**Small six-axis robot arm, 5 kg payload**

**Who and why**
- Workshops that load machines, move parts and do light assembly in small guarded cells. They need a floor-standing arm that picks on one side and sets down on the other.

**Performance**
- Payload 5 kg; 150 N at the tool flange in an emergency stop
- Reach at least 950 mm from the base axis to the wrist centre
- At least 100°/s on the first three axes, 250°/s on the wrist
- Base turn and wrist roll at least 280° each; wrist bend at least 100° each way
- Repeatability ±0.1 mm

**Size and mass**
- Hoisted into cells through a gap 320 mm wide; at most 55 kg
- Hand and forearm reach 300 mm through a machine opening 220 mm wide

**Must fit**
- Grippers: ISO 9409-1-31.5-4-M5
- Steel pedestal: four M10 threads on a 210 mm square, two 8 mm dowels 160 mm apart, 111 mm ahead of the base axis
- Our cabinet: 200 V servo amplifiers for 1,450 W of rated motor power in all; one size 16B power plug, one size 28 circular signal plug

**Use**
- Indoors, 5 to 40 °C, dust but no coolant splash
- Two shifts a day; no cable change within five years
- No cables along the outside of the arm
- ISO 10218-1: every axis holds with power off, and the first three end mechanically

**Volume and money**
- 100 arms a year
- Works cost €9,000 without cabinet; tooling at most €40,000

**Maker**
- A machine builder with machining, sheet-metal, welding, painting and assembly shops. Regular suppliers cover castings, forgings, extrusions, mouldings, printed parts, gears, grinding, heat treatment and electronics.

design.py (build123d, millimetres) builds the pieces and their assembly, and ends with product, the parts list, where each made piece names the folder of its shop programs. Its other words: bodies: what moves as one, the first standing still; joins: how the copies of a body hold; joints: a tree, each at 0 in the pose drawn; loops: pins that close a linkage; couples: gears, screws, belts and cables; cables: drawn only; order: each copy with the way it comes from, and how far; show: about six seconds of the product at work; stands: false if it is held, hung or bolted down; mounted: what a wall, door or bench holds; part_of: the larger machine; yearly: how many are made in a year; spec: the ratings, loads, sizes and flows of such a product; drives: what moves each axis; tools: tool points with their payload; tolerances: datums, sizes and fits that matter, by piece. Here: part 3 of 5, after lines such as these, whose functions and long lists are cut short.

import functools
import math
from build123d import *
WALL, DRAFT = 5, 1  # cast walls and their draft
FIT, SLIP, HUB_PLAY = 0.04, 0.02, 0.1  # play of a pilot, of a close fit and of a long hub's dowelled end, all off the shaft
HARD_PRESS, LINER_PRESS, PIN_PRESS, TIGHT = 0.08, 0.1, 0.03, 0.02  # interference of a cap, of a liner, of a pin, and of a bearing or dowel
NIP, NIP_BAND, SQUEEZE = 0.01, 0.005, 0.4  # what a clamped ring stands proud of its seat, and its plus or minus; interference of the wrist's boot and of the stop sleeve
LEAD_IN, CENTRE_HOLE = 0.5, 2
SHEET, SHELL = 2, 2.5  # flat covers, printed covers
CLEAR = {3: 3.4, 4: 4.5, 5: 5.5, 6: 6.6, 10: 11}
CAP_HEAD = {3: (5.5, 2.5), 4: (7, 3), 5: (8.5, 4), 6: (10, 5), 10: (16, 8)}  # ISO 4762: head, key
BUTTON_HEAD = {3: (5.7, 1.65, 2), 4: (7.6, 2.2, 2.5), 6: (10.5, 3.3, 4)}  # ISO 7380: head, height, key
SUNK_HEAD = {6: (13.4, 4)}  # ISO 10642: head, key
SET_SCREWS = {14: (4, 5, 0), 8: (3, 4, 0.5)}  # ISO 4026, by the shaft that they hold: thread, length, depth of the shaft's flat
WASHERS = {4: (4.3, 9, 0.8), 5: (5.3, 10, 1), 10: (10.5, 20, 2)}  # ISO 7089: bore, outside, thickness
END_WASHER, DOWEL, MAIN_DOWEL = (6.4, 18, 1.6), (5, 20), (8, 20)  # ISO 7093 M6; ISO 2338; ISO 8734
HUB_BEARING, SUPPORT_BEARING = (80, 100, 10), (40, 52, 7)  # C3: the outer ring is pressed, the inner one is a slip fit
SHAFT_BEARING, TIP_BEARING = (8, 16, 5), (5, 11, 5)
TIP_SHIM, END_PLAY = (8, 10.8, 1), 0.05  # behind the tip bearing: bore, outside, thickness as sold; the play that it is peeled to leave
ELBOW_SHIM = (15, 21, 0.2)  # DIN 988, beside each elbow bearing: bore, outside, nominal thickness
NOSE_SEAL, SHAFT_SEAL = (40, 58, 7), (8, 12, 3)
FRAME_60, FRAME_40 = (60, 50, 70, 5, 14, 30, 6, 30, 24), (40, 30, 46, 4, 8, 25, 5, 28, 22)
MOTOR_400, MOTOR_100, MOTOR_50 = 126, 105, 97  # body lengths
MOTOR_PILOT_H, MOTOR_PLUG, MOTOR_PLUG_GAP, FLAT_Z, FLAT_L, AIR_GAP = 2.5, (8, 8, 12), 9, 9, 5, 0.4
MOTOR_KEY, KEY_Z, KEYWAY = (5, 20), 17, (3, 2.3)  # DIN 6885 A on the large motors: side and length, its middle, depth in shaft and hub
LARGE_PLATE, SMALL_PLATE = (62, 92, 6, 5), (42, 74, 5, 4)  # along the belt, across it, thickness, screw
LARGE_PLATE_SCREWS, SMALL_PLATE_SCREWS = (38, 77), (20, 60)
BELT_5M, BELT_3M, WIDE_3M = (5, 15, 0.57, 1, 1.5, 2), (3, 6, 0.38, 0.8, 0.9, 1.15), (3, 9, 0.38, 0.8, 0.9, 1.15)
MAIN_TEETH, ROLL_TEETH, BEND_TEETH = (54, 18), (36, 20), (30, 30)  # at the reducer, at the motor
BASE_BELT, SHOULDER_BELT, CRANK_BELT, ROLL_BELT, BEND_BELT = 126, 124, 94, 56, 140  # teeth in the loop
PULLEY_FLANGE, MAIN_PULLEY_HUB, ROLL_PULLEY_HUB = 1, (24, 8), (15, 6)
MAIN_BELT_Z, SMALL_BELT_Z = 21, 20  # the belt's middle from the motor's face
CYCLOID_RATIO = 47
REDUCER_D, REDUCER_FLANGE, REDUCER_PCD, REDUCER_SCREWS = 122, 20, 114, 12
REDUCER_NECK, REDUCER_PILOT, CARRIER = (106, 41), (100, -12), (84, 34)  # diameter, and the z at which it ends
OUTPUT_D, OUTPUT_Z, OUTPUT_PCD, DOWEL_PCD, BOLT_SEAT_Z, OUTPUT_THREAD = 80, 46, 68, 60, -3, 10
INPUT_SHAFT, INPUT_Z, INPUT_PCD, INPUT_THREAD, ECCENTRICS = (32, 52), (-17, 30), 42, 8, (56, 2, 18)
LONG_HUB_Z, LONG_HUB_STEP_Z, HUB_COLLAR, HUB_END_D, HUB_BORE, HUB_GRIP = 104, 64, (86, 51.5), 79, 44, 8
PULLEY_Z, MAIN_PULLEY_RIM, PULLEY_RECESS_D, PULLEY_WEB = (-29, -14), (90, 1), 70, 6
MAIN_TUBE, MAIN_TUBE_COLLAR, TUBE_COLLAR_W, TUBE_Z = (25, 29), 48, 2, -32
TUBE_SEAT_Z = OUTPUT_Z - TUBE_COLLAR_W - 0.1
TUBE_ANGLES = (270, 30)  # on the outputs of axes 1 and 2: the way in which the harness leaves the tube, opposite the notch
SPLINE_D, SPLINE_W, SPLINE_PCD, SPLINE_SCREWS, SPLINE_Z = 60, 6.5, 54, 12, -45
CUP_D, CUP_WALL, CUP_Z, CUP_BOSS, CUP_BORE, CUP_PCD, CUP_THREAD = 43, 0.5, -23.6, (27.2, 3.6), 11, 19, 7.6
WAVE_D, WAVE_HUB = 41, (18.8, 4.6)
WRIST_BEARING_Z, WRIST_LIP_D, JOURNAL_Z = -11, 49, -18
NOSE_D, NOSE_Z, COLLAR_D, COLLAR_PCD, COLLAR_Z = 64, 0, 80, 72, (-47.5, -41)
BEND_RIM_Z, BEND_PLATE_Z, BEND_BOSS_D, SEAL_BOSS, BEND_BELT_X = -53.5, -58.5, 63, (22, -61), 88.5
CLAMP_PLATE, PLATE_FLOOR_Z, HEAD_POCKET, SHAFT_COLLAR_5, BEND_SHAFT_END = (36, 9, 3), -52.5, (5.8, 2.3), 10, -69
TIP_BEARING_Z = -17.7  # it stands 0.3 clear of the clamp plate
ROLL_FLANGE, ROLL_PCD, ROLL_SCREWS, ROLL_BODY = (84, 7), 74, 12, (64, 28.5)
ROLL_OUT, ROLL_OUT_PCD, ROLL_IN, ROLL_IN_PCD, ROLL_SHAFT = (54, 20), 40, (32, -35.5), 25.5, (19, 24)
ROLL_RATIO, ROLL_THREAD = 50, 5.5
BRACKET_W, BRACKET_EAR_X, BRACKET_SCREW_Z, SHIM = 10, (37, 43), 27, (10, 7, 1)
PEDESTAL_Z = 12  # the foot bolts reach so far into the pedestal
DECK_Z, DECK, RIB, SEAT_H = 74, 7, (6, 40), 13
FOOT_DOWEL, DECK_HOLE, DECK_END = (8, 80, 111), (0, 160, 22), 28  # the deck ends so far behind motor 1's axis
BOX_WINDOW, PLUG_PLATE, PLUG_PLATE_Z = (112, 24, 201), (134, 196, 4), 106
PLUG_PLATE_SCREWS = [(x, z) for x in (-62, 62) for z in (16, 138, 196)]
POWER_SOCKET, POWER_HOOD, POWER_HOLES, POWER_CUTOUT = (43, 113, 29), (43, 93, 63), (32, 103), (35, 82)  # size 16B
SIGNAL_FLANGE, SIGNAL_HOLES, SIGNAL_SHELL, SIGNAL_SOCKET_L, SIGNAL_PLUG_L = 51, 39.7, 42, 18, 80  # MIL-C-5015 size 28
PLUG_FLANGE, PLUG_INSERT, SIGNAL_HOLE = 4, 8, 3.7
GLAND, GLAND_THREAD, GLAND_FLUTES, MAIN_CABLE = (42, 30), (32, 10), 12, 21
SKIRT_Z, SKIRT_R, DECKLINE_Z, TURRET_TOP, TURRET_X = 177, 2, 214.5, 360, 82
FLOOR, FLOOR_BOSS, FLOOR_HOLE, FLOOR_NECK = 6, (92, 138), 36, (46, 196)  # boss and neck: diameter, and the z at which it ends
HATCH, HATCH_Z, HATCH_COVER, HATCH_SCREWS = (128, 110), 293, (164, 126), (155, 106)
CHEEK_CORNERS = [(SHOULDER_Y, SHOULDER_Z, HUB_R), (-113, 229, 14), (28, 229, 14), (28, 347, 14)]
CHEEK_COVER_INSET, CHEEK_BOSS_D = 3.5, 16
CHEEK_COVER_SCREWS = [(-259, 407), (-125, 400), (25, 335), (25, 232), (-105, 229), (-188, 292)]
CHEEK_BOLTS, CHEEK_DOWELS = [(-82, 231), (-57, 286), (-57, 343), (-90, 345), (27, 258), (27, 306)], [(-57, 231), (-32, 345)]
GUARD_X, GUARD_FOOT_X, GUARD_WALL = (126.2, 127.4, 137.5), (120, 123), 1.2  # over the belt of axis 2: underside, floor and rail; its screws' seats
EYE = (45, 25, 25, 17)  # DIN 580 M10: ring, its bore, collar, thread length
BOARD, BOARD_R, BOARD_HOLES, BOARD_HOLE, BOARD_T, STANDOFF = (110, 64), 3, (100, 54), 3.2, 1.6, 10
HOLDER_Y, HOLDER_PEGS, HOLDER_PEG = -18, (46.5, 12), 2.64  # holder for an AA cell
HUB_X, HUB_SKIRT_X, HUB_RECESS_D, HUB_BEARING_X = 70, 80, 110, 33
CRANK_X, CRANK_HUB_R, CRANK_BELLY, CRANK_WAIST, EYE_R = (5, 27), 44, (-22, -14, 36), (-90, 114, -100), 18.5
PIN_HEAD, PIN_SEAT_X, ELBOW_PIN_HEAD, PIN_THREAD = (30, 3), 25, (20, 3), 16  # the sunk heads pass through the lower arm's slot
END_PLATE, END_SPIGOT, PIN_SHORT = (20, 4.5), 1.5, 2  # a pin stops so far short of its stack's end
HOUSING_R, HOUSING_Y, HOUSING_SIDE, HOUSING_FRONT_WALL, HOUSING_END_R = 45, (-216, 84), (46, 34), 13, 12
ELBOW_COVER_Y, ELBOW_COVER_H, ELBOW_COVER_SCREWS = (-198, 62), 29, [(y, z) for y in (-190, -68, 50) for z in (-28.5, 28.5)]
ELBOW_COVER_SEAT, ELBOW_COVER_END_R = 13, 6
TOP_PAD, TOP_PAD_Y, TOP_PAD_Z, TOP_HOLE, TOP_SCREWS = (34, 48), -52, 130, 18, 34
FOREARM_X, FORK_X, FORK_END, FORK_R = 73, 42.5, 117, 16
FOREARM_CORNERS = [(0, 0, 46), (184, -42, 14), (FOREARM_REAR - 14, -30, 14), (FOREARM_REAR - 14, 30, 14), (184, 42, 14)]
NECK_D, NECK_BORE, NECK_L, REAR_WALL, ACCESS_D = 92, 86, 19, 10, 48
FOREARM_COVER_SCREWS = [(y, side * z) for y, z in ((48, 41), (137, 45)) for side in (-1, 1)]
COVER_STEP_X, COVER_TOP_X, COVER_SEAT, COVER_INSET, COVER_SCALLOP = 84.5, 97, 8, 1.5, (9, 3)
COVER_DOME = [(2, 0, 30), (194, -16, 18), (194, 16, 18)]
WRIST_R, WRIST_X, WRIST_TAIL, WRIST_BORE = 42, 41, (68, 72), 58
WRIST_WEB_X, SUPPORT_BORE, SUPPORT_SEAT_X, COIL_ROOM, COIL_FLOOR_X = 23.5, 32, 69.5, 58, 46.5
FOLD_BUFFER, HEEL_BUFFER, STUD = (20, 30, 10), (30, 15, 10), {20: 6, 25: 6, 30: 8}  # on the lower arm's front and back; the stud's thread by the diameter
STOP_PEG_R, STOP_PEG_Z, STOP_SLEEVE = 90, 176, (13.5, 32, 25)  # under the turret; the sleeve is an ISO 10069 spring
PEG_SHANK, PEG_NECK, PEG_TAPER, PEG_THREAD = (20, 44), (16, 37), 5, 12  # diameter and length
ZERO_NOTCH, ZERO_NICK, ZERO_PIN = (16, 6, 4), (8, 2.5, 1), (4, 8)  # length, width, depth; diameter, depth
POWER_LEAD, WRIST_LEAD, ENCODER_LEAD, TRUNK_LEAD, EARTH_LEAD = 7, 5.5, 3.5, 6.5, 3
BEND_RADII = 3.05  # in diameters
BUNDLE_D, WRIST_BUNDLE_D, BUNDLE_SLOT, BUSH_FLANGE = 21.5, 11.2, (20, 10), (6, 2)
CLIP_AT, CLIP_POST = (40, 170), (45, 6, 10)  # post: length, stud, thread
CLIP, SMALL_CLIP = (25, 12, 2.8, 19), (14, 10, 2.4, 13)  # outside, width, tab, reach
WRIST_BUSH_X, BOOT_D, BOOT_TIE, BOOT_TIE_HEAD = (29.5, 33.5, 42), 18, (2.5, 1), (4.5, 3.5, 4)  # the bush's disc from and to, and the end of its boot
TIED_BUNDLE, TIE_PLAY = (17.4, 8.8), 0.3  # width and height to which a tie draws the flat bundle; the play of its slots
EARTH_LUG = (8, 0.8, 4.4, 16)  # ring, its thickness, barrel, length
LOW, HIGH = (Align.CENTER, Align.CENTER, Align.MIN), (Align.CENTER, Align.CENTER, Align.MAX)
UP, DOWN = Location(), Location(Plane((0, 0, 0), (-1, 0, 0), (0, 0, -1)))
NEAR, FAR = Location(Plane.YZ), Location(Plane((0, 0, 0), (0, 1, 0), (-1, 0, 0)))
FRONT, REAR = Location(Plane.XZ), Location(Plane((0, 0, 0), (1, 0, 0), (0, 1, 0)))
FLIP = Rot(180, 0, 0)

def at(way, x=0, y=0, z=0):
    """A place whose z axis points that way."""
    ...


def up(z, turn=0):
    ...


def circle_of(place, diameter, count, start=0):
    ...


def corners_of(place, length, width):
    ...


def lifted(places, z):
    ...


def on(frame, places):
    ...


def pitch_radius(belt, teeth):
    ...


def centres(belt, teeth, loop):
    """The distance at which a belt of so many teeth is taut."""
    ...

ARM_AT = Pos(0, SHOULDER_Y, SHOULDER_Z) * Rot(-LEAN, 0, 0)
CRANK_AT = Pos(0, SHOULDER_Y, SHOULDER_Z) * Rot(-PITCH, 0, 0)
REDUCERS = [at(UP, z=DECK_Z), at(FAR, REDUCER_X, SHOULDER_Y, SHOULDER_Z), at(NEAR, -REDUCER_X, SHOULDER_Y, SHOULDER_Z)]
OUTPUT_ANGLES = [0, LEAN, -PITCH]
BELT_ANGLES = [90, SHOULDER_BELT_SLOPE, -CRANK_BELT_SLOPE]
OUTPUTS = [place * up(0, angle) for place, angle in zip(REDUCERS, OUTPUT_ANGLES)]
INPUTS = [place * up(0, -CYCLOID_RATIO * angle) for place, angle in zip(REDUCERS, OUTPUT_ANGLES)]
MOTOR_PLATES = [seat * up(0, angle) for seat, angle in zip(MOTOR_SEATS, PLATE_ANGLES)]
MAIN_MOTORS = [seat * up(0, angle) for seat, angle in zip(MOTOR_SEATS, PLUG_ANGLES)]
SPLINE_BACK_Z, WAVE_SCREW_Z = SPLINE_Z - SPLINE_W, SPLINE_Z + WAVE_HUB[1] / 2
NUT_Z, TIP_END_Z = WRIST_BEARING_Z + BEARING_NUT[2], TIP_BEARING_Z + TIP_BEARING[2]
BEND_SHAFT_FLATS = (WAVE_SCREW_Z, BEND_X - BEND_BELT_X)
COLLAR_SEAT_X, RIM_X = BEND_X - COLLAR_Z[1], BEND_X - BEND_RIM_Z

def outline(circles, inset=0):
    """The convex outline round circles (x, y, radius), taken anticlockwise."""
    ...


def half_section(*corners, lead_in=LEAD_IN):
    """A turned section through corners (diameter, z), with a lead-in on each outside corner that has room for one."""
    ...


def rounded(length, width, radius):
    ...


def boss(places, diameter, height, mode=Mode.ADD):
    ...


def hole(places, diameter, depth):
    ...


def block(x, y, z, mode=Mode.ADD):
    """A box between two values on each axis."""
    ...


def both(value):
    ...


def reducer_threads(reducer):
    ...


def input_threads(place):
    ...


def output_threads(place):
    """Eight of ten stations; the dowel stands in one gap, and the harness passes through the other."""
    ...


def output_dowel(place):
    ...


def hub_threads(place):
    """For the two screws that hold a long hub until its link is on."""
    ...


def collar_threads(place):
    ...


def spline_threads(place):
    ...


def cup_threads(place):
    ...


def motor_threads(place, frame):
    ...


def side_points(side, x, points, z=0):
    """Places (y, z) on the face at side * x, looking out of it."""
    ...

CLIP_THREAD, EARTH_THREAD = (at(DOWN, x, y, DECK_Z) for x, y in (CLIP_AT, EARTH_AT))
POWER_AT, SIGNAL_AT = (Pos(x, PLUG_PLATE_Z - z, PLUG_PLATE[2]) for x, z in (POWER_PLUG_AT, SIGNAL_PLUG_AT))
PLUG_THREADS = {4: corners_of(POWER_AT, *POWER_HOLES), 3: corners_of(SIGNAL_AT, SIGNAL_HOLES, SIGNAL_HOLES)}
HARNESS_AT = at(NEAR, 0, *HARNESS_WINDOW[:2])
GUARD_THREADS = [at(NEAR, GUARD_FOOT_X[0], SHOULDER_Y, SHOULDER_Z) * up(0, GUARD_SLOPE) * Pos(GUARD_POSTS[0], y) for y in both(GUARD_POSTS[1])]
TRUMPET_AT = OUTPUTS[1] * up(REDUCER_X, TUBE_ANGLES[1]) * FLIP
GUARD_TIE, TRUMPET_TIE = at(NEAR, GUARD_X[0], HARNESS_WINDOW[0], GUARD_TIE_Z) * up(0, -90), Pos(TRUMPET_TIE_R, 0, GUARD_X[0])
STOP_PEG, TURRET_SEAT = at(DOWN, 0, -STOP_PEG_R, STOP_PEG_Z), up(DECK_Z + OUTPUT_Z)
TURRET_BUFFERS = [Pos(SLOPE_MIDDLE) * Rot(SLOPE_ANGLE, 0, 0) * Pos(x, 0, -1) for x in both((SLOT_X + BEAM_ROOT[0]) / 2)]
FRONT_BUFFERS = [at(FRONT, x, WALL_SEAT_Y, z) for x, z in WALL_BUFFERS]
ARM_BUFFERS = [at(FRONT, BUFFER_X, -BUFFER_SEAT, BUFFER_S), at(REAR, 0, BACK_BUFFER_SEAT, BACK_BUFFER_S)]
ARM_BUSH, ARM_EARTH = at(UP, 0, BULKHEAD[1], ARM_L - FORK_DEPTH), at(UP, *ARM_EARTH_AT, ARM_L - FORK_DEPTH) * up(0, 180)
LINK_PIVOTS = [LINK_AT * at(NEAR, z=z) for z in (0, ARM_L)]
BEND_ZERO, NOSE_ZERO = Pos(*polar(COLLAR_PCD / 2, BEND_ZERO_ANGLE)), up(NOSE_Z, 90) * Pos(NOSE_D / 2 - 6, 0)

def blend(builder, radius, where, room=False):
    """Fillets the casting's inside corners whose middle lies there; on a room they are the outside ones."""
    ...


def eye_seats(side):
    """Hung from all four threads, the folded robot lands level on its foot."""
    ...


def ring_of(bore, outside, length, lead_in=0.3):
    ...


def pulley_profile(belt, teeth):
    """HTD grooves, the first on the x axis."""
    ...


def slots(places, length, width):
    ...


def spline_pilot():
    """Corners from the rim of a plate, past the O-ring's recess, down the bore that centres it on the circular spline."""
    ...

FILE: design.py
def cover_thread(place):
    """For the front screw of a forearm cover."""
    return [place * Pos(-COLLAR_PCD / 2, 0)]


def make_bend_plate():
    """Its boss holds the lip seal that keeps the grease off belt 5."""
    seat_d, shoulder, (boss_d, end) = SHAFT_BEARING[1] - TIGHT / 2, PLATE_FLOOR_Z - SHAFT_BEARING[2], SEAL_BOSS
    with BuildPart() as plate:
        revolve(half_section((SHAFT_SEAL[1], end), (boss_d, end), (boss_d, BEND_PLATE_Z), (BEND_BOSS_D, BEND_PLATE_Z), (BEND_BOSS_D, BEND_RIM_Z), (COLLAR_D, BEND_RIM_Z), *spline_pilot(),
                             (seat_d, PLATE_FLOOR_Z), (seat_d, shoulder), (SHAFT_BEARING[1] - 2, shoulder), (SHAFT_BEARING[1] - 2, end + SHAFT_SEAL[2]), (SHAFT_SEAL[1], end + SHAFT_SEAL[2]), lead_in=0.3))
        hole(collar_threads(up(COLLAR_Z[0])), CLEAR[4], COLLAR_Z[0] - BEND_RIM_Z)
        hole(cover_thread(up(COLLAR_Z[0])), 3, COLLAR_Z[0] - BEND_RIM_Z)
        hole(spline_threads(up(PLATE_FLOOR_Z)), *HEAD_POCKET)
    return plate.part


def make_bend_shaft():
    """The collar bears outward on the outer bearing, and the tip's shoulder inward on the tip bearing."""
    shaft_d, collar, tip = SHAFT_BEARING[0], (PLATE_FLOOR_Z, SPLINE_BACK_Z), TIP_BEARING[0] - SLIP / 2
    with BuildPart() as shaft:
        revolve(half_section((0, BEND_SHAFT_END), (shaft_d, BEND_SHAFT_END), (shaft_d, collar[0]), (SHAFT_COLLAR_5, collar[0]), (SHAFT_COLLAR_5, collar[1]), (shaft_d, collar[1]),
                             (shaft_d, JOURNAL_Z - 4), (TIP_BEARING[0] + 1.5, JOURNAL_Z - 3), (TIP_BEARING[0] + 1.5, TIP_BEARING_Z), (tip, TIP_BEARING_Z), (tip, TIP_END_Z),
                             (CENTRE_HOLE, TIP_END_Z), (0, TIP_END_Z - CENTRE_HOLE * math.sin(math.radians(60))), lead_in=0.3))
        for z in BEND_SHAFT_FLATS:
            block((shaft_d / 2 - SET_SCREWS[shaft_d][2], shaft_d), both(shaft_d), (z - FLAT_L / 2, z + FLAT_L / 2), Mode.SUBTRACT)
    return shaft.part


def make_support_plug():
    """The hollow journal opposite axis 5, with room for the coil of motor 6's leads; z is measured from the wrist centre."""
    journal, pilot = SUPPORT_BEARING[0] - SLIP, NOSE_D - FIT
    with BuildPart() as plug:
        revolve(half_section((SUPPORT_BORE, WRIST_X - SUPPORT_BEARING[2]), (journal, WRIST_X - SUPPORT_BEARING[2]), (journal, WRIST_X), (SUPPORT_BEARING[0] + 3, WRIST_X), (SUPPORT_BEARING[0] + 3, FORK_X),
                             (pilot, FORK_X), (pilot, SUPPORT_SEAT_X), (COLLAR_D, SUPPORT_SEAT_X), (COLLAR_D, RIM_X), (COIL_ROOM, RIM_X), (COIL_ROOM, COIL_FLOOR_X), (SUPPORT_BORE, COIL_FLOOR_X)))
        hole(collar_threads(up(RIM_X)), CLEAR[4], RIM_X - SUPPORT_SEAT_X)
        hole(cover_thread(up(RIM_X)), 3, RIM_X - SUPPORT_SEAT_X)
        hole([up(RIM_X) * BEND_ZERO], ZERO_PIN[0] + 1, RIM_X - SUPPORT_SEAT_X)
    return plug.part


# ---------------------------------------------------------------- covers and board


def flat(profile, thickness, *holes):
    with BuildPart() as plate:
        extrude(profile, thickness)
        for places, diameter in holes:
            hole(lifted(places, thickness), diameter, thickness)
    return plate.part


def make_cheek_cover():
    return flat(outline(CHEEK_CORNERS, CHEEK_COVER_INSET), SHEET, ([Pos(*point) for point in CHEEK_COVER_SCREWS], CLEAR[4]))


def make_hatch_cover():
    return flat(rounded(*HATCH_COVER, 6), SHEET, (corners_of(UP, *HATCH_SCREWS), CLEAR[4]), (corners_of(UP, *BOARD_HOLES), CLEAR[3]))


def make_top_cap():
    return flat(rounded(*TOP_PAD, 6), SHEET, (circle_of(UP, TOP_SCREWS, 2, 90), CLEAR[3]))


def make_plug_plate():
    """Cut-outs and threads for a size 16B housing and a size 28 flange socket."""
    thickness = PLUG_PLATE[2]
    with BuildPart() as plate:
        extrude(rounded(*PLUG_PLATE[:2], 5), thickness)
        extrude(POWER_AT * rounded(*POWER_CUTOUT, 2), -thickness, mode=Mode.SUBTRACT)
        hole([SIGNAL_AT], SIGNAL_SHELL - 1, thickness)
        for thread, places in PLUG_THREADS.items():
            hole(places, thread, thickness)
        hole([Pos(x, PLUG_PLATE_Z - z, thickness) for x, z in PLUG_PLATE_SCREWS], CLEAR[4], thickness)
    return plate.part


def forearm_cover_body(inset):
    with BuildPart() as body:
        for circles, margin, top, radius in ((FOREARM_CORNERS, COVER_INSET, COVER_STEP_X, 4), (COVER_DOME, 0, COVER_TOP_X, 9)):
            with BuildPart(mode=Mode.PRIVATE) as tier:
                extrude(outline(circles, margin + inset), top - FOREARM_X - inset)
                fillet(tier.faces().sort_by(Axis.Z)[-1].edges(), radius - inset)
            add(tier.part)
    return body.part


def sunk_screws(places, seat_z):
    """Clearance holes with pockets for M3 heads."""
    hole(lifted(places, seat_z), CLEAR[3], seat_z)
    boss(lifted(places, seat_z), CAP_HEAD[3][0] + 1, 30, Mode.SUBTRACT)


def scallop(places, wall=0):
    """The recess of a screw's head, which flares out through the cover's rim along each place's x."""
    radius, (length, flare) = (CAP_HEAD[3][0] + 1) / 2 + wall, COVER_SCALLOP
    return Sketch() + [place * outline([(0, 0, radius), (length, 0, radius + flare)]) for place in places]


def make_forearm_cover():
    sides, front = [Pos(y, z) * up(0, math.copysign(90, z)) for y, z in FOREARM_COVER_SCREWS], [place * up(0, 180) for place in cover_thread(UP)]
    with BuildPart() as room:
        add(forearm_cover_body(SHELL))
        extrude(scallop(sides, 2), COVER_STEP_X - FOREARM_X, mode=Mode.SUBTRACT)
        extrude(scallop(lifted(front, RIM_X - FOREARM_X), 1), COVER_STEP_X - RIM_X, mode=Mode.SUBTRACT)
    with BuildPart() as cover:
        add(forearm_cover_body(0))
        blend(cover, 3, lambda p: abs(p.Z + FOREARM_X - COVER_STEP_X) < 0.1)
        add(room.part, mode=Mode.SUBTRACT)
        hole(lifted(sides + front, COVER_SEAT), CLEAR[3], COVER_SEAT)
        extrude(scallop(lifted(sides + front, COVER_SEAT)), COVER_TOP_X - FOREARM_X, mode=Mode.SUBTRACT)
    return cover.part


def elbow_cover_body(inset):
    front, rear = ELBOW_COVER_Y
    radius = HOUSING_SIDE[1] - inset
    with BuildPart() as body:
        boss([at(NEAR, front + inset, 0, ELBOW_COVER_H - HOUSING_SIDE[1])], 2 * radius, rear - front - 2 * inset)
        fillet(body.edges().filter_by(GeomType.CIRCLE), ELBOW_COVER_END_R - inset)
        split(bisect_by=Plane.XY)
    return body.part


def make_elbow_cover():
    screws = [Pos(*point) for point in ELBOW_COVER_SCREWS]
    with BuildPart() as room:
        add(elbow_cover_body(SHELL))
        boss(screws, 10, ELBOW_COVER_H, Mode.SUBTRACT)
    with BuildPart() as cover:
        add(elbow_cover_body(0))
        boss(screws, CAP_HEAD[3][0] + 1.5, ELBOW_COVER_SEAT)
        add(room.part, mode=Mode.SUBTRACT)
        sunk_screws(screws, ELBOW_COVER_SEAT)
    return cover.part


def make_encoder_board():
    holder_pegs = [Pos(side * HOLDER_PEGS[0] / 2, HOLDER_Y - side * HOLDER_PEGS[1] / 2) for side in both(1)]
    return flat(rounded(*BOARD, BOARD_R), BOARD_T, (corners_of(UP, *BOARD_HOLES), BOARD_HOLE), (holder_pegs, HOLDER_PEG))


# ---------------------------------------------------------------- bought pieces
# Mounting faces are the catalogues'; windings, balls, gear teeth, contacts and the plugs of the leads are left out


def socket(key, top, depth):
    with BuildSketch(Plane.XY.offset(top)) as hexagon:
        RegularPolygon(key / 2, 6, major_radius=False)
    extrude(hexagon.sketch, -depth, mode=Mode.SUBTRACT)


def shank(thread, length):
    """Corners of a screw's tip."""
    return [(0, -length), (0.8 * thread, -length), (thread, 0.1 * thread - length)]


def make_cap_screw(thread, length):
    head, key = CAP_HEAD[thread]
    with BuildPart() as screw:
        revolve(half_section(*shank(thread, length), (thread, 0), (head, 0), (head, thread), (0, thread), lead_in=0))
        socket(key, thread, 0.55 * thread)
    return screw.part


def make_button_screw(thread, length):
    head, height, key = BUTTON_HEAD[thread]
    with BuildPart() as screw:
        revolve(half_section(*shank(thread, length), (thread, 0), (head, 0), (head, 0.15 * height), (0.85 * head, 0.55 * height), (0.5 * head, height), (0, height), lead_in=0))
        socket(key, height, 0.6 * height)
    return screw.part


def make_sunk_screw(thread, length):
    """Its head's top lies on z = 0."""
    head, key = SUNK_HEAD[thread]
    with BuildPart() as screw:
        revolve(half_section(*shank(thread, length), (thread, (thread - head) / 2), (head, 0), (0, 0), lead_in=0))
        socket(key, 0, 0.4 * thread)
    return screw.part


def make_set_screw(thread, length):
    with BuildPart() as screw:
        revolve(half_section(*shank(thread, length), (thread, 0), (0, 0), lead_in=0))
        socket(thread / 2, 0, 0.4 * length)
    return screw.part


def make_washer(size):
    return ring_of(*size, lead_in=0)


def make_tip_shim():
    """It is peeled at assembly to leave the bend shaft its end play."""
    bore, outside, thickness = TIP_SHIM
    return ring_of(bore, outside, thickness - END_PLAY, lead_in=0)


def make_elbow_shim():
    """Its thickness is picked at assembly, so that both caps bear on the outer rings; its hole runs a little over the pin."""
    bore, outside, thickness = ELBOW_SHIM
    return ring_of(bore + FIT, outside, thickness, lead_in=0)


def make_shim():
    """Its slot opens toward -x."""
    length, width, thickness = SHIM
    with BuildPart() as shim:
        Box(length, width, thickness, align=LOW)
        extrude(Pos(-length / 2, 0) * slots([UP], length, CLEAR[3]), thickness, mode=Mode.SUBTRACT)
    return shim.part


def key_outline():
    """On the floor of the shaft's keyway, which looks along y."""
    return at(REAR, 0, FRAME_60[4] / 2 - KEYWAY[0], KEY_Z) * up(0, 90) * slots([UP], MOTOR_KEY[1] - MOTOR_KEY[0], MOTOR_KEY[0])


def make_motor_key():
    with BuildPart() as key:
        extrude(key_outline(), MOTOR_KEY[0])
    return key.part


def make_dowel(size):
    return ring_of(0, *size, lead_in=LEAD_IN)


def make_inner_ring(bearing):
    bore, outside, width = bearing
    return ring_of(bore, bore + 0.32 * (outside - bore), width)


def make_outer_ring(bearing):
    """With its balls and both seals."""
    bore, outside, width = bearing
    lip, land = bore + 0.32 * (outside - bore) + 0.6, bore + 0.7 * (outside - bore)
    with BuildPart() as ring:
        revolve(half_section((lip, 0.3), (land, 0.3), (land, 0), (outside, 0), (outside, width), (land, width), (land, width - 0.3), (lip, width - 0.3), lead_in=0.3))
    return ring.part


def make_roller_ring(bearing, inner):
    """A ring of a roller bearing that takes thrust; the rollers are the ridge on the inner one."""
    bore, outside, width = bearing
    track, rise, middle = (bore + outside) / 2 + (-0.9 if inner else 0.1), 0.27 * min(width, (outside - bore) / 2), width / 2
    seat_d = bore if inner else outside
    with BuildPart() as ring:
        revolve(half_section((seat_d, 0), (track, 0), (track, middle - rise), (track + 2 * rise, middle), (track, middle + rise), (track, width), (seat_d, width)))
    return ring.part


def make_seal(size):
    """The lip faces z = 0."""
    shaft, outside, width = size
    lip, wall = min(1.5, (outside - shaft) / 5), width / 5
    with BuildPart() as seal:
        revolve(half_section((outside - 1.6 * lip, 0), (outside, 0), (outside, width), (shaft + lip, width), (shaft + lip, width / 2), (shaft, 0.25 * width), (shaft + lip, wall / 3),
                             (shaft + 2.6 * lip, wall / 3), (shaft + 2.6 * lip, width - wall), (outside - 1.6 * lip, width - wall)))
    return seal.part


def make_o_ring(size):
    with BuildPart() as ring:
        Torus(sum(size) / 2, size[1] / 2)
    return ring.part


def make_reducer_case():
    """The unit's discs and pins are ground to a preload; its crossed roller and eccentric bearings are set and sealed in it."""
    (neck, top), (pilot, back), (carrier, step) = REDUCER_NECK, REDUCER_PILOT, CARRIER
    with BuildPart() as case:
        revolve(half_section((carrier + 0.9, back), (pilot - SLIP, back), (pilot - SLIP, 0), (REDUCER_D, 0), (REDUCER_D, REDUCER_FLANGE), (neck, REDUCER_FLANGE), (neck, top),
                             (OUTPUT_D + 0.9, top), (OUTPUT_D + 0.9, step + 0.4), (carrier + 0.9, step + 0.4)))
        hole(reducer_threads(up(REDUCER_FLANGE)), CLEAR[4], REDUCER_FLANGE)
    return case.part


def make_reducer_output():
    """The link's screws pass through it from the input side."""
    (carrier, step), back, bore, recess = CARRIER, REDUCER_PILOT[1], INPUT_SHAFT[1] + 0.9, MAIN_TUBE_COLLAR + 0.5
    track, low, high = ECCENTRICS
    with BuildPart() as output:
        revolve(half_section((bore, back), (carrier, back), (carrier, step), (OUTPUT_D - SLIP, step), (OUTPUT_D - SLIP, OUTPUT_Z), (recess, OUTPUT_Z), (recess, TUBE_SEAT_Z),
                             (MAIN_TUBE[1], TUBE_SEAT_Z), (MAIN_TUBE[1], INPUT_Z[1] + 1), (bore, INPUT_Z[1] + 1), (bore, high + 0.4), (track + 0.9, high + 0.4), (track + 0.9, low - 0.4), (bore, low - 0.4)))
        hole(output_threads(up(OUTPUT_Z)), CLEAR[6], OUTPUT_Z - back)
        hole(output_threads(up(BOLT_SEAT_Z)), CAP_HEAD[6][0] + 1, BOLT_SEAT_Z - back)
        hole(output_dowel(up(OUTPUT_Z)), MAIN_DOWEL[0] - TIGHT, MAIN_DOWEL[1] / 2)
        hole(hub_threads(up(OUTPUT_Z)), 5, OUTPUT_THREAD)
    return output.part


def make_reducer_input():
    (bore, outside), (back, front), (track, low, high) = INPUT_SHAFT, INPUT_Z, ECCENTRICS
    with BuildPart() as shaft:
        revolve(half_section((bore, back), (outside - SLIP, back), (outside - SLIP, low), (track, low), (track, high), (outside, high), (outside, front), (bore, front)))
        hole(input_threads(up(back) * FLIP), 4, INPUT_THREAD)
    return shaft.part


def rotor_section(frame, length, grown=0):
    """Shaft, magnets, brake disc and code disc."""
    size, shaft, brake, encoder = frame[0], frame[4], frame[7], frame[8]
    corners = [(0, encoder / 2 - length - grown)]
    for diameter, z_from, z_to in ((0.45 * size, encoder / 2 + 1, encoder / 2 + 2), (0.6 * size, encoder + brake / 2, encoder + brake / 2 + 3), (0.48 * size, encoder + brake + 8, length - 14)):
        low, high = z_from - length - grown, z_to - length + grown
        corners += [(shaft + 2 * grown, low), (diameter + 2 * grown, low), (diameter + 2 * grown, high), (shaft + 2 * grown, high)]
    corners.insert(1, (shaft + 2 * grown, corners[0][1]))
    return half_section(*corners, (shaft + 2 * grown, frame[5]), (0, frame[5]), lead_in=0 if grown else LEAD_IN)


def motor_section(frame, round_to):
    with BuildSketch() as section:
        Rectangle(frame[0], frame[0])
        Circle(round_to / 2, mode=Mode.INTERSECT)
    return section.sketch


def motor_case(frame, length, z_from, z_to):
    """Its corners are fluted for the screws."""
    with BuildPart() as case:
        extrude(up(z_from) * motor_section(frame, frame[2] - frame[3] - 1), z_to - z_from)
        hole(motor_threads(up(z_to), frame), CAP_HEAD[frame[3]][0] + 1, z_to - z_from)
        revolve(rotor_section(frame, length, AIR_GAP), mode=Mode.SUBTRACT)
    return case.part


def make_stator(frame, length):
    flange = frame[6]
    with BuildPart() as stator:
        extrude(motor_section(frame, frame[2] + 2 * frame[3]), -flange)
        add(ring_of(frame[4] + 2 * AIR_GAP, frame[1] - FIT, MOTOR_PILOT_H))
        hole([UP], frame[4] + 2 * AIR_GAP, flange)
        hole(motor_threads(UP, frame), CLEAR[frame[3]], flange)
        add(motor_case(frame, length, frame[7] + frame[8] - length, -flange))
    return stator.part


def make_rotor(frame, length):
    with BuildPart() as rotor:
        revolve(rotor_section(frame, length))
        if frame is FRAME_60:
            extrude(key_outline(), MOTOR_KEY[0], mode=Mode.SUBTRACT)
        else:
            block((frame[4] / 2 - SET_SCREWS[frame[4]][2], frame[4]), both(frame[4]), (FLAT_Z, frame[5]), Mode.SUBTRACT)
    return rotor.part


def make_brake(frame, length):
    return motor_case(frame, length, frame[8] - length, frame[7] + frame[8] - length)


def motor_plugs(frame, length):
    """Middles of the power plug and the encoder plug; on the large frame they lie within the square."""
    y = frame[0] / 2 + (-MOTOR_PLUG[1] / 2 if frame is FRAME_60 else 2.5)
    return [Vector(x, y, frame[8] - length - MOTOR_PLUG[2] / 2 - 1) for x in both(MOTOR_PLUG_GAP / 2)]


def make_encoder(frame, length):
    plugs = motor_plugs(frame, length)
    with BuildPart() as encoder:
        add(motor_case(frame, length, -length, frame[8] - length))
        split(bisect_by=Plane(at(FRONT, 0, plugs[0].Y - MOTOR_PLUG[1] / 2 + 1)))
        with Locations(*plugs):
            Box(*MOTOR_PLUG)
    return encoder.part


def set_screw_seat(belt, hub):
    """Where a bought pulley's set screw stands along the shaft, from the belt's middle."""
    return -(belt[1] + 1) / 2 - PULLEY_FLANGE - hub[1] / 2 if hub else 0


def make_pulley(belt, teeth, bore, hub=None, flanged=True):
    half, flange = (belt[1] + 1) / 2, 2 * pitch_radius(belt, teeth) + 3
    with BuildPart() as pulley:
        extrude(pulley_profile(belt, teeth), half, both=True)
        if flanged:
            boss([up(half), up(-half - PULLEY_FLANGE)], flange, PULLEY_FLANGE)
        if hub:
            boss([up(-half - PULLEY_FLANGE) * FLIP], *hub)
        Hole(bore / 2)
        if bore == FRAME_60[4]:
            block(both(MOTOR_KEY[0] / 2), (0, bore / 2 + KEYWAY[1]), both(flange), Mode.SUBTRACT)
        boss([at(NEAR, z=set_screw_seat(belt, hub))], SET_SCREWS[bore][0], flange, Mode.SUBTRACT)
    return pulley.part


def belt_run(belt, teeth, loop):
    """Pitch radii, centre distance, the slant of the straight runs and their length."""
    r1, r2 = (pitch_radius(belt, n) for n in teeth)
    distance = centres(belt, teeth, loop)
    slant = math.asin((r1 - r2) / distance)
    return r1, r2, distance, slant, distance * math.cos(slant)


def motor_phase(belt, teeth, loop, phase):
    """The angle of a groove of the motor's pulley when one of the other stands at phase."""
    r1, r2, _, slant, run = belt_run(belt, teeth, loop)
    top = math.pi / 2 - slant
    return math.degrees(top - (r1 * (top - math.radians(phase)) - run) / r2)


def make_belt(belt, teeth, loop, phase):
    """Round the reducer's pulley at the origin and the motor's on the x axis."""
    pitch, width, land, back, radius, depth = belt
    r1, r2, distance, slant, run = belt_run(belt, teeth, loop)
    top = math.pi / 2 - slant

    def place(s, height):
        s %= loop * pitch
        if s < run:
            centre, r, angle, along = 0, r1, top, s
        elif s < run + 2 * top * r2:
            centre, r, angle, along = distance, r2, top - (s - run) / r2, 0
        elif s < 2 * run + 2 * top * r2:
            centre, r, angle, along = distance, r2, -top, s - run - 2 * top * r2
        else:
            centre, r, angle, along = 0, r1, -top - (s - 2 * run - 2 * top * r2) / r1, 0
        return centre + (r + height) * math.cos(angle) + along * math.sin(angle), (r + height) * math.sin(angle) - along * math.cos(angle)

    first = r1 * (top - math.radians(phase))
    tooth = [(-radius, 0), (-0.8 * radius, depth - 0.45 * radius), (0, depth), (0.8 * radius, depth - 0.45 * radius), (radius, 0)]
    with BuildPart() as part:
        with BuildSketch():
            add(outline([(0, 0, r1 + back), (distance, 0, r2 + back)]))
            Polygon(*[place(first + k * pitch + u, -land - v) for k in range(loop) for u, v in tooth][::-1], align=None, mode=Mode.SUBTRACT)
        extrude(amount=width / 2, both=True)
    return part.part


def make_circular_spline():
    with BuildPart() as spline:
        revolve(half_section((CUP_D + 0.3, SPLINE_BACK_Z), (SPLINE_D - SLIP, SPLINE_BACK_Z), (SPLINE_D - SLIP, SPLINE_Z), (CUP_D + 0.3, SPLINE_Z), lead_in=0.3))
        hole(spline_threads(up(SPLINE_Z)), CLEAR[3], SPLINE_W)
    return spline.part


def make_flexspline():
    inside, (boss_d, boss_w) = CUP_D - 2 * CUP_WALL, CUP_BOSS
    with BuildPart() as cup:
        revolve(half_section((CUP_BORE, CUP_Z), (boss_d, CUP_Z), (boss_d, CUP_Z - 0.3), (CUP_D - 4, CUP_Z - 0.3), (CUP_D, CUP_Z - 2.3), (CUP_D, SPLINE_BACK_Z), (inside, SPLINE_BACK_Z),
                             (inside, CUP_Z - 2.5), (CUP_D - 4.4, CUP_Z - 0.3 - CUP_WALL), (boss_d, CUP_Z - 0.3 - CUP_WALL), (boss_d, CUP_Z - boss_w), (CUP_BORE, CUP_Z - boss_w), lead_in=0.3))
        hole(cup_threads(up(CUP_Z)), CLEAR[5], boss_w)
    return cup.part


def make_wave_generator():
    hub, hub_l = WAVE_HUB
    with BuildPart() as generator:
        revolve(half_section((FRAME_40[4], SPLINE_BACK_Z), (WAVE_D, SPLINE_BACK_Z), (WAVE_D, SPLINE_Z), (hub, SPLINE_Z), (hub, SPLINE_Z + hub_l), (FRAME_40[4], SPLINE_Z + hub_l), lead_in=0.3))
        boss([at(NEAR, z=WAVE_SCREW_Z)], 3, hub, Mode.SUBTRACT)
    return generator.part


def make_roll_case():
    (body, depth), top = ROLL_BODY, ROLL_OUT[1] - 2.5
    with BuildPart() as case:
        revolve(half_section((ROLL_SHAFT[1] + 0.9, -depth), (body - FIT, -depth), (body - FIT, 0), (ROLL_FLANGE[0], 0), ROLL_FLANGE, (body, ROLL_FLANGE[1]), (body, top),
                             (ROLL_OUT[0] + 0.9, top), (ROLL_OUT[0] + 0.9, 2), (ROLL_SHAFT[1] + 0.9, 2)))
        hole(circle_of(up(ROLL_FLANGE[1]), ROLL_PCD, ROLL_SCREWS), CLEAR[3], ROLL_FLANGE[1])
    return case.part


def make_roll_output():
    with BuildPart() as output:
        revolve(half_section((ROLL_SHAFT[1] + 0.9, 2.3), (ROLL_OUT[0] - FIT, 2.3), (ROLL_OUT[0] - FIT, ROLL_OUT[1]), (ROLL_SHAFT[1] + 0.9, ROLL_OUT[1])))
        hole(circle_of(up(ROLL_OUT[1]), ROLL_OUT_PCD, ROLL_SCREWS), 3, ROLL_THREAD)
    return output.part


def make_roll_input():
    bore, shaft = ROLL_SHAFT
    with BuildPart() as part:
        revolve(half_section((bore, ROLL_IN[1]), ROLL_IN, (ROLL_IN[0], -ROLL_BODY[1] - 0.4), (shaft, -ROLL_BODY[1] - 0.4), (shaft, ROLL_OUT[1] + 1), (bore, ROLL_OUT[1] + 1)))
        hole(circle_of(up(ROLL_IN[1]) * FLIP, ROLL_IN_PCD, 6), 3, ROLL_THREAD)
    return part.part


def make_eye_bolt():
    ring, bore, collar, length = EYE
    with BuildPart() as eye:
        revolve(half_section(*shank(10, length), (10, 0), (collar, 0), (collar, 4), (collar - 10, 9), (0, 9), lead_in=0))
        with Locations(at(NEAR, z=ring / 2 + 0.5)):
            Torus((ring + bore) / 4, (ring - bore) / 4)
    return eye.part


def make_buffer(size):
    diameter, height, stud = size
    with BuildPart() as buffer:
        revolve(half_section(*shank(STUD[diameter], stud), (STUD[diameter], 0), (diameter, 0), (diameter, height), (0, height), lead_in=0))
        fillet(buffer.edges().sort_by(Axis.Z)[-1], 3)
    return buffer.part


def make_blind_grommet():
    with BuildPart() as grommet:
        revolve(half_section((0, 0.5), (ACCESS_D - 5, 0.5), (ACCESS_D - 5, -WALL - 2), (ACCESS_D, -WALL - 2), (ACCESS_D + 2, -WALL), (ACCESS_D, -WALL), (ACCESS_D, 0),
                             (ACCESS_D + 6, 0), (ACCESS_D + 4, 2), (0, 2), lead_in=0))
    return grommet.part


def make_standoff():
    with BuildPart() as standoff:
        with BuildSketch():
            RegularPolygon(CAP_HEAD[3][0] / 2, 6, major_radius=False)
            Circle(1.5, mode=Mode.SUBTRACT)
        extrude(amount=STANDOFF)
    return standoff.part


def make_clip_post():
    length, stud, thread = CLIP_POST
    with BuildPart() as post:
        with BuildSketch():
            RegularPolygon(4, 6, major_radius=False)
        extrude(amount=length)
        boss([FLIP], 5, stud)
        hole([up(length)], 5, thread)
    return post.part


def make_harness_clip(size, bundle):
    """Its tab lies on z = 0."""
    outside, width, tab, reach = size
    loop = at(REAR, reach, -width / 2, outside / 2)
    with BuildPart() as clip:
        block((-width / 2, reach), both(width / 2), (0, tab))
        boss([loop], outside, width)
        boss([loop], bundle, width, Mode.SUBTRACT)
        hole([up(tab)], WASHERS[5][0], tab)
    return clip.part

def make_cable_bush(diameter, length, bundle=None):
    """Its flange stands on z = 0; without a round bundle it has a slot."""
    with BuildPart() as bush:
        revolve(half_section((0, -length), (diameter, -length), (diameter, 0), (diameter + BUSH_FLANGE[0], 0), (diameter + BUSH_FLANGE[0], BUSH_FLANGE[1]), (0, BUSH_FLANGE[1])))
        with BuildSketch():
            Circle(bundle / 2) if bundle else SlotOverall(*BUNDLE_SLOT)
        extrude(amount=length, both=True, mode=Mode.SUBTRACT)
    return bush.part


def make_wrist_bush():
    """A tie round its split boot squeezes it on the two leads of motor 6, whose bend its holes follow; z is measured from the wrist centre."""
    (inner, outer, end), disc = WRIST_BUSH_X, SUPPORT_BEARING[1] - 4 + SQUEEZE
    with BuildPart() as bush:
        revolve(half_section((0, inner), (disc, inner), (disc, outer), (BOOT_D, outer), (BOOT_D, end), (0, end), lead_in=0.3))
        for lead, y in zip((WRIST_LEAD, ENCODER_LEAD), both(MOTOR_PLUG_GAP / 2)):
            bend_r = BEND_RADII * lead
            straight = motor_plugs(*SERVOS[50][:2])[0].Y + bend_r
            with BuildSketch(Plane.XY.offset(straight)):
                with Locations((0, y)):
                    Circle(lead / 2)
            revolve(axis=Axis((bend_r, 0, straight), (0, -1, 0)), revolution_arc=90, mode=Mode.SUBTRACT)
            hole([Pos(0, y, end)], lead, end - straight)
    return bush.part


def make_earth_lug():
    ring, thickness, barrel, length = EARTH_LUG
    with BuildPart() as lug:
        extrude(outline([(0, 0, ring / 2), (0, length - ring + 1, barrel / 3)]), thickness)
        boss([at(FRONT, 0, length, barrel / 2)], barrel, length - ring)
        hole([up(thickness)], WASHERS[4][0], thickness)
    return lug.part


def make_power_socket():
    width, length, height = POWER_SOCKET
    with BuildPart() as housing:
        extrude(rounded(width, length, 4), PLUG_FLANGE)
        extrude(rounded(*POWER_HOOD[:2], 5), height)
        extrude(rounded(POWER_CUTOUT[0] - 1, POWER_CUTOUT[1] - 1, 2), -PLUG_INSERT)
        with Locations((0, 0, height - 9)):  # latch lever
            Box(width + 8, POWER_HOOD[1] - 30, 10)
        hole(corners_of(up(PLUG_FLANGE), *POWER_HOLES), CLEAR[4], PLUG_FLANGE)
    return housing.part


def make_power_hood():
    with BuildPart() as hood:
        extrude(rounded(*POWER_HOOD[:2], 5), POWER_HOOD[2], taper=2)
        fillet(hood.faces().sort_by(Axis.Z)[-1].edges(), 2)
        hole([up(POWER_HOOD[2])], GLAND_THREAD[0], GLAND_THREAD[1] + 2)
    return hood.part


def make_signal_socket():
    with BuildPart() as housing:
        extrude(rounded(SIGNAL_FLANGE, SIGNAL_FLANGE, 5), PLUG_FLANGE)
        boss([up(-PLUG_INSERT)], SIGNAL_SHELL - 2, PLUG_INSERT + SIGNAL_SOCKET_L)
        hole(corners_of(up(PLUG_FLANGE), SIGNAL_HOLES, SIGNAL_HOLES), SIGNAL_HOLE, PLUG_FLANGE)
    return housing.part


def make_signal_plug():
    nut, length = SIGNAL_SHELL + 8, SIGNAL_PLUG_L
    with BuildPart() as plug:
        revolve(half_section((0, 0), (nut, 0), (nut, 20), (SIGNAL_SHELL, 20), (SIGNAL_SHELL, length - 22), (nut - 3, length - 22), (nut - 3, length), (0, length), lead_in=1.5))
        hole([up(length)], GLAND_THREAD[0], GLAND_THREAD[1] + 2)
    return plug.part


def make_gland():
    """A hexagon at its thread, and a domed, fluted cap."""
    (outside, height), (thread, length) = GLAND, GLAND_THREAD
    with BuildPart() as gland:
        boss([up(8)], outside, height - 8)
        fillet(gland.edges().sort_by(Axis.Z)[-1], 6)
        boss(circle_of(up(8), outside + 2, GLAND_FLUTES), 4, height - 8, Mode.SUBTRACT)
        boss([up(-length)], thread, length + 8)
        with BuildSketch():
            RegularPolygon(outside / 2, 6)
        extrude(amount=5)
        hole([up(height)], MAIN_CABLE, height + length)
    return gland.part


def make_cable_tie(bundle, strap, head):
    width, thickness = strap
    with BuildPart() as tie:
        Cylinder(bundle / 2 + thickness, width)
        with Locations((-bundle / 2 - head[1] / 2, 0)):
            Box(head[1], head[0], head[2])
        Hole(bundle / 2)
    return tie.part


def make_loop_tie():
    """It draws the flat bundle down on a floor whose underside is z = 0; the leads run along x."""
    (width, thickness), (head_w, head_t, head_h), floor = BOOT_TIE, BOOT_TIE_HEAD, GUARD_X[1] - GUARD_X[0]
    with BuildSketch(Plane.YZ) as held:
        Rectangle(TIED_BUNDLE[0], floor + TIED_BUNDLE[1], align=(Align.CENTER, Align.MIN))
        fillet(held.vertices().group_by(Axis.Y)[-1], WRIST_LEAD / 2)
    with BuildPart() as tie:
        extrude(offset(held.sketch, thickness, mode=Mode.PRIVATE), width / 2, both=True)
        extrude(held.sketch, width / 2, both=True, mode=Mode.SUBTRACT)
        block(both(head_w / 2), (TIED_BUNDLE[0] / 2, TIED_BUNDLE[0] / 2 + head_t), (floor, floor + head_h))
    return tie.part


# ---------------------------------------------------------------- where each copy goes, in the order of assembly
# Cap screws are of class 12.9, stainless on the nose, the elbow caps and the signal socket.
# All screws and the bearing nuts are torqued and wetted with a locker, which also seals those that reach the grease.
# Retaining compound backs up the wave generators' set screws and the bend shaft's outer bearing. Neither is listed as a join
# Lip seals, clamp bushes, dowels and the bend shaft's outer bearing are pressed, but drawn at the size of their seats

PLACES, BODIES, JOINS, COUPLES, JOINTS, MOTORS = {}, {"base": []}, [], [], [], {}
X, Y, Z = Vector(1, 0, 0), Vector(0, 1, 0), Vector(0, 0, 1)
MAIN_AXES = [("axis 1", "base", "turret"), ("axis 2", "turret", "lower arm"), ("axis 3", "turret", "crank")]
SERVOS = {400: (FRAME_60, MOTOR_400, 1600), 100: (FRAME_40, MOTOR_100, 700), 50: (FRAME_40, MOTOR_50, 600)}  # watts: frame, length, grams
WATTS = {"axis 1": 400, "axis 2": 400, "axis 3": 400, "axis 4": 100, "axis 5": 100, "axis 6": 50}
BELTS = {"axis 1": (BELT_5M, MAIN_TEETH, BASE_BELT), "axis 2": (BELT_5M, MAIN_TEETH, SHOULDER_BELT), "axis 3": (BELT_5M, MAIN_TEETH, CRANK_BELT),
         "axis 4": (WIDE_3M, ROLL_TEETH, ROLL_BELT), "axis 5": (BELT_3M, BEND_TEETH, BEND_BELT)}
BELT_PHASES = {axis: -CYCLOID_RATIO * output - belt for (axis, _, _), output, belt in zip(MAIN_AXES, OUTPUT_ANGLES, BELT_ANGLES)} | {"axis 4": 0, "axis 5": 0}


def numbers(vector):
    return [round(value, 6) + 0 for value in vector]


def spot(point):
    """Where a point of the robot lies when it stands on its pedestal."""
    return numbers(point + Z * PEDESTAL_Z)


def way(place):
    return Plane(place).z_dir


def fit(name, body, places):
    """Gives copies of a piece their places on a body, and returns their names."""
    places, known = places if isinstance(places, list) else [places], PLACES.setdefault(name, [])
    names = [f"{name}-{len(known) + k + 1}" for k in range(len(places))]
    known += places
    BODIES.setdefault(body, []).extend(names)
    return names


def last(name):
    return f"{name}-{len(PLACES[name])}"


def put(names, *moves):
    """A step; the moves lead from the place outward."""
    if len(moves) > 1:
        return [{"put": names, "path": [numbers(move) for move in moves]}]
    return [{"put": names, "from": numbers(moves[0].normalized()), "travel": round(moves[0].length)}]


def group(name, steps, *moves):
    return [{"group": name, "steps": steps}] + put(["@" + name], *moves)


def joined(names, other, how="press"):
    JOINS.extend([name, other, how] for name in names)
    return names


def screws(name, body, mouths, grip, travel=None):
    """Screws through grip millimetres into the threads at these mouths."""
    return put(fit(name, body, lifted(mouths, grip)), way(mouths[0]) * (travel or int(name.split("x")[-1]) + 40))


def washed(name, thread, body, mouths, grip, travel=80):
    return put(fit(f"Washer M{thread}", body, lifted(mouths, grip)), way(mouths[0]) * travel) + screws(name, body, mouths, grip + WASHERS[thread][2], travel)


def bearing(name, place, inner, outer, shaft=None, housing=None):
    """Both rings on their bodies; each may be pressed on the copy named."""
    rings = fit(f"{name} inner ring", inner, place) + fit(f"{name} outer ring", outer, place)
    for ring, other in zip(rings, (shaft, housing)):
        if other:
            joined([ring], other)
    return rings


def hinge(name, parent, child, place, axis, **words):
    JOINTS.append({"name": name, "type": "hinge", "on": parent, "moves": child, "at": spot(place.position), "axis": numbers(axis), **words})


def motor(axis, body, place, rotor):
    servo = f"Motor {WATTS[axis]} W"
    names = fit(f"{servo} stator", body, place) + fit(f"{servo} rotor", f"{axis} rotor", rotor) + fit(f"{servo} brake", body, place) + fit(f"{servo} encoder", body, place)
    MOTORS[axis] = names[:2], place
    hinge(f"{axis} rotor", body, f"{axis} rotor", place, way(place))
    return names


def set_screw(body, place, shaft, z):
    thread, length, flat_depth = SET_SCREWS[shaft]
    screw = place * at(NEAR, shaft / 2 - flat_depth + length, z=z)
    return put(fit(f"Set screw M{thread}x{length}", body, screw), way(screw) * 30)


def motor_screws(name, body, place, frame):
    """From behind, down the motor's flutes."""
    return screws(name, body, [mouth * FLIP for mouth in motor_threads(place, frame)], frame[6], MOTOR_400 + 20)


def belted_motor(axis, body, belt_at, motor_at, mount, mount_at, screw, pulley, hub, driven):
    """A motor with its mount and pulley, and the belt that lies in the frame belt_at."""
    belt, teeth, loop = BELTS[axis]
    frame, out, rotor = SERVOS[WATTS[axis]][0], way(motor_at), f"{axis} rotor"
    pulley_at = belt_at * Pos(centres(belt, teeth, loop), 0) * up(0, motor_phase(belt, teeth, loop, BELT_PHASES[axis])) * (UP if out.dot(way(belt_at)) > 0 else FLIP)
    rotor_at = pulley_at * up(-(pulley_at.position - motor_at.position).length)
    steps = put(motor(axis, body, motor_at, rotor_at), out * -50)
    if frame is FRAME_60:
        steps += put(fit("Motor key", rotor, rotor_at), way(rotor_at * REAR) * 30)
    mounted = put(fit(mount, body, mount_at), out * 50) + motor_screws(screw, body, motor_at, frame)
    geared = put(fit(pulley, rotor, pulley_at), out * 40) + set_screw(rotor, pulley_at, frame[4], set_screw_seat(belt, hub))
    strap = fit(f"Belt of {axis}", body, belt_at)
    COUPLES.append({"follows": rotor, "drive": f"{axis} input", "between": [last(pulley), driven], "belt": strap[0]})
    return steps + (geared + mounted if hub else mounted + geared), strap


def hang(belt, belt_at):
    """The slack belt is looped over the motor's pulley and drawn in between its flanges."""
    return put(belt, way(belt_at * NEAR) * 10, way(belt_at) * 60)


def reducer_steps(k):
    """The unit is screwed into its casting; liner and dowels follow, and the hub of axis 3."""
    (axis, case, output), unit, turned = MAIN_AXES[k], REDUCERS[k], OUTPUTS[k]
    out, shaft = way(unit), f"{axis} input"
    hinge(shaft, case, shaft, unit, Z if k == 0 else X)
    reducer = fit("Main reducer case", case, unit) + fit("Main reducer output", output, turned) + fit("Main reducer input", shaft, INPUTS[k])
    COUPLES.append({"follows": shaft, "drive": "crank" if output == "crank" else axis, "ratio": -CYCLOID_RATIO, "between": [reducer[2], reducer[1]], "unit": True})
    steps = put(reducer, out * 200) + screws("Screw M4x30", case, reducer_threads(unit), REDUCER_FLANGE, 150)
    if k < 2:
        steps += put(joined(fit("Main tube", output, turned * up(TUBE_SEAT_Z, TUBE_ANGLES[k]) * FLIP), reducer[1]), out * 160)
    steps += put(joined(fit("Main dowel", output, output_dowel(turned * up(OUTPUT_Z - MAIN_DOWEL[1] / 2))), reducer[1]), out * 80)
    if k == 2:
        hub = fit("Long hub", output, turned)
        steps += put(hub, out * 80) + screws("Screw M5x16", output, hub_threads(turned * up(OUTPUT_Z)), HUB_GRIP, 90)
        steps += put(joined(fit("Main dowel", output, output_dowel(turned * up(LONG_HUB_Z - MAIN_DOWEL[1] / 2))), hub[0]), out * 30)
    return steps


def output_screws(k):
    """Through the reducer's output, and on axis 3 through the hub, into the link."""
    return screws("Screw M6x120" if k == 2 else "Screw M6x65", MAIN_AXES[k][2], output_threads(OUTPUTS[k] * FLIP), -BOLT_SEAT_Z, 220)


def main_drive(k):
    """The belt hangs slack on the motor until the reducer's pulley is slid into it, so it passes no flange under tension."""
    (axis, case, _), unit = MAIN_AXES[k], REDUCERS[k]
    back, shaft, belt_at = -way(unit), f"{axis} input", unit * up(-MAIN_BELT_Z, BELT_ANGLES[k])
    pulley = fit("Main pulley", shaft, INPUTS[k])
    built, belt = belted_motor(axis, case, belt_at, MAIN_MOTORS[k], "Large motor plate", MOTOR_PLATES[k], "Screw M5x12", "Main motor pulley", MAIN_PULLEY_HUB, pulley[0])
    steps = group(f"{axis} motor", built, back * 220 if k else Y * 120)  # motor 1 goes in by the rear window
    steps += washed("Screw M5x16", 5, case, corners_of(MOTOR_PLATES[k], *LARGE_PLATE_SCREWS), LARGE_PLATE[2]) + hang(belt, belt_at * FLIP)
    return steps + put(pulley, back * 100) + screws("Screw M4x12", shaft, input_threads(INPUTS[k] * up(INPUT_Z[0]) * FLIP), PULLEY_WEB, 100)


def earth(body, thread):
    return put(fit("Earth lug", body, thread), way(thread) * 100) + screws("Screw M4x8", body, [thread], EARTH_LUG[1], 100)


def base_and_turret():
    steps = put(fit("Base", "base", UP), Z * 100) + put(joined(fit("Trunk bush", "base", at(DOWN, *DECK_HOLE[:2], DECK_Z)), "Base-1"), Z * -100) + reducer_steps(0)
    turret = fit("Turret", "turret", UP)
    tip = STOP_PEG * up(PEG_NECK[1] + STOP_SLEEVE[2])
    built = put(turret, Z * 100) + put(joined(fit("Stop pin", "turret", STOP_PEG), turret[0]), Z * -100) + put(fit("Stop sleeve", "turret", STOP_PEG * up(PEG_NECK[1])), Z * -40)
    built += put(fit("End washer", "turret", tip), Z * -40) + screws("Button screw M6x12", "turret", [tip], END_WASHER[2])
    built += put(fit("Buffer", "turret", TURRET_BUFFERS), way(TURRET_BUFFERS[0]) * 40)
    built += put(fit("Horn buffer", "turret", FRONT_BUFFERS[0]) + fit("Crank buffer", "turret", FRONT_BUFFERS[1]), Y * -40)
    built += put(joined(fit("Dowel", "turret", lifted(side_points(1, TURRET_X, CHEEK_DOWELS), 1 - DOWEL[1] / 2)), turret[0]), X * 80)
    built += put(joined(fit("Round clamp bush", "turret", up(FLOOR_NECK[1])), turret[0]), Z * 70, Y * 200)
    steps += group("turret", built, Z * 100) + output_screws(0) + main_drive(0)
    clip = CLIP_THREAD * up(CLIP_POST[0])
    steps += put(fit("Clip post", "base", CLIP_THREAD), Z * -100) + put(fit("Harness clip", "base", clip), Z * -60) + washed("Screw M5x12", 5, "base", [clip], CLIP[2])
    return steps + earth("base", EARTH_THREAD)


def cheek_steps(k, side, name):
    built = put(fit(name, "turret", UP), X * side * 50) + reducer_steps(k) + put(fit("Eye bolt", "turret", eye_seats(side)[0]), Z * 80)
    return group(name.lower(), built, X * side * 200)


def cheek_bolts(side, points):
    return screws("Screw M6x25", "turret", side_points(side, TURRET_X, points), SEAT_H, 90)


def link_pin(body, pivot, eye):
    return put(joined(fit("Link pin", body, pivot * up(PIN_SEAT_X)), eye), X * 60)


def shoulder():
    """The far cheek hangs loosely on two bolts until the lower arm, which the near cheek carries, has centred it."""
    steps = cheek_steps(2, -1, "Far cheek") + cheek_bolts(-1, CHEEK_BOLTS[:2])
    arm = fit("Lower arm", "lower arm", ARM_AT)
    hub_bearing = bearing("Hub bearing", ARM_AT * at(FAR, -HUB_BEARING_X), "crank", "lower arm", housing=arm[0])
    joined(hub_bearing[:1], last("Long hub"), "glue")  # a slip fit in retaining compound, which cures once both cheeks are tight
    built = put(arm, X * 50) + put(hub_bearing, X * -70)
    for name, place in zip(("Fold buffer", "Heel buffer"), on(ARM_AT, ARM_BUFFERS)):
        built += put(fit(name, "lower arm", place), way(place) * 60)
    built += put(joined(fit("Flat clamp bush", "lower arm", ARM_AT * ARM_BUSH), arm[0]), way(ARM_AT) * 100) + earth("lower arm", ARM_AT * ARM_EARTH)
    crank = put(fit("Crank", "crank", CRANK_AT * at(NEAR, CRANK_X[0])), X * -50) + link_pin("crank", LINK_PIVOTS[0], "Crank-1")
    built += group("crank", crank, Y * -160)  # it is held in the slot, and goes on to the hub with the arm
    steps += group("lower arm", built, X * 260) + output_screws(2)
    steps += cheek_steps(1, 1, "Near cheek") + cheek_bolts(1, CHEEK_BOLTS) + output_screws(1) + cheek_bolts(-1, CHEEK_BOLTS[2:])
    steps += put(joined(fit("Flat clamp bush", "turret", HARNESS_AT * up(TURRET_X + WALL)), "Near cheek-1"), X * 80)
    return steps + main_drive(1) + main_drive(2) + shoulder_loop()


def shoulder_loop():
    """The harness is tied to the guard at one end of its loop and to the trumpet at the other."""
    guard, trumpet = fit("Pulley guard", "turret", UP), joined(fit("Cable trumpet", "lower arm", TRUMPET_AT), last("Main tube"), "snap")
    steps = put(guard, X * 60) + screws("Button screw M4x10", "turret", GUARD_THREADS, GUARD_FOOT_X[1] - GUARD_FOOT_X[0]) + put(trumpet, X * 60)
    for body, place, holder in (("turret", GUARD_TIE, guard), ("lower arm", TRUMPET_AT * TRUMPET_TIE, trumpet)):
        steps.append({"put": joined(fit("Loop tie", body, place), holder[0], "tie"), "in_place": "tied"})
    return steps


def pin_end(body, place):
    """A plate and a screw draw a pin's stack tight; place looks out of the stack's end."""
    return put(fit("End plate", body, place), way(place) * 60) + screws("Countersunk screw M6x20", body, [place], END_PLATE[1], 60)
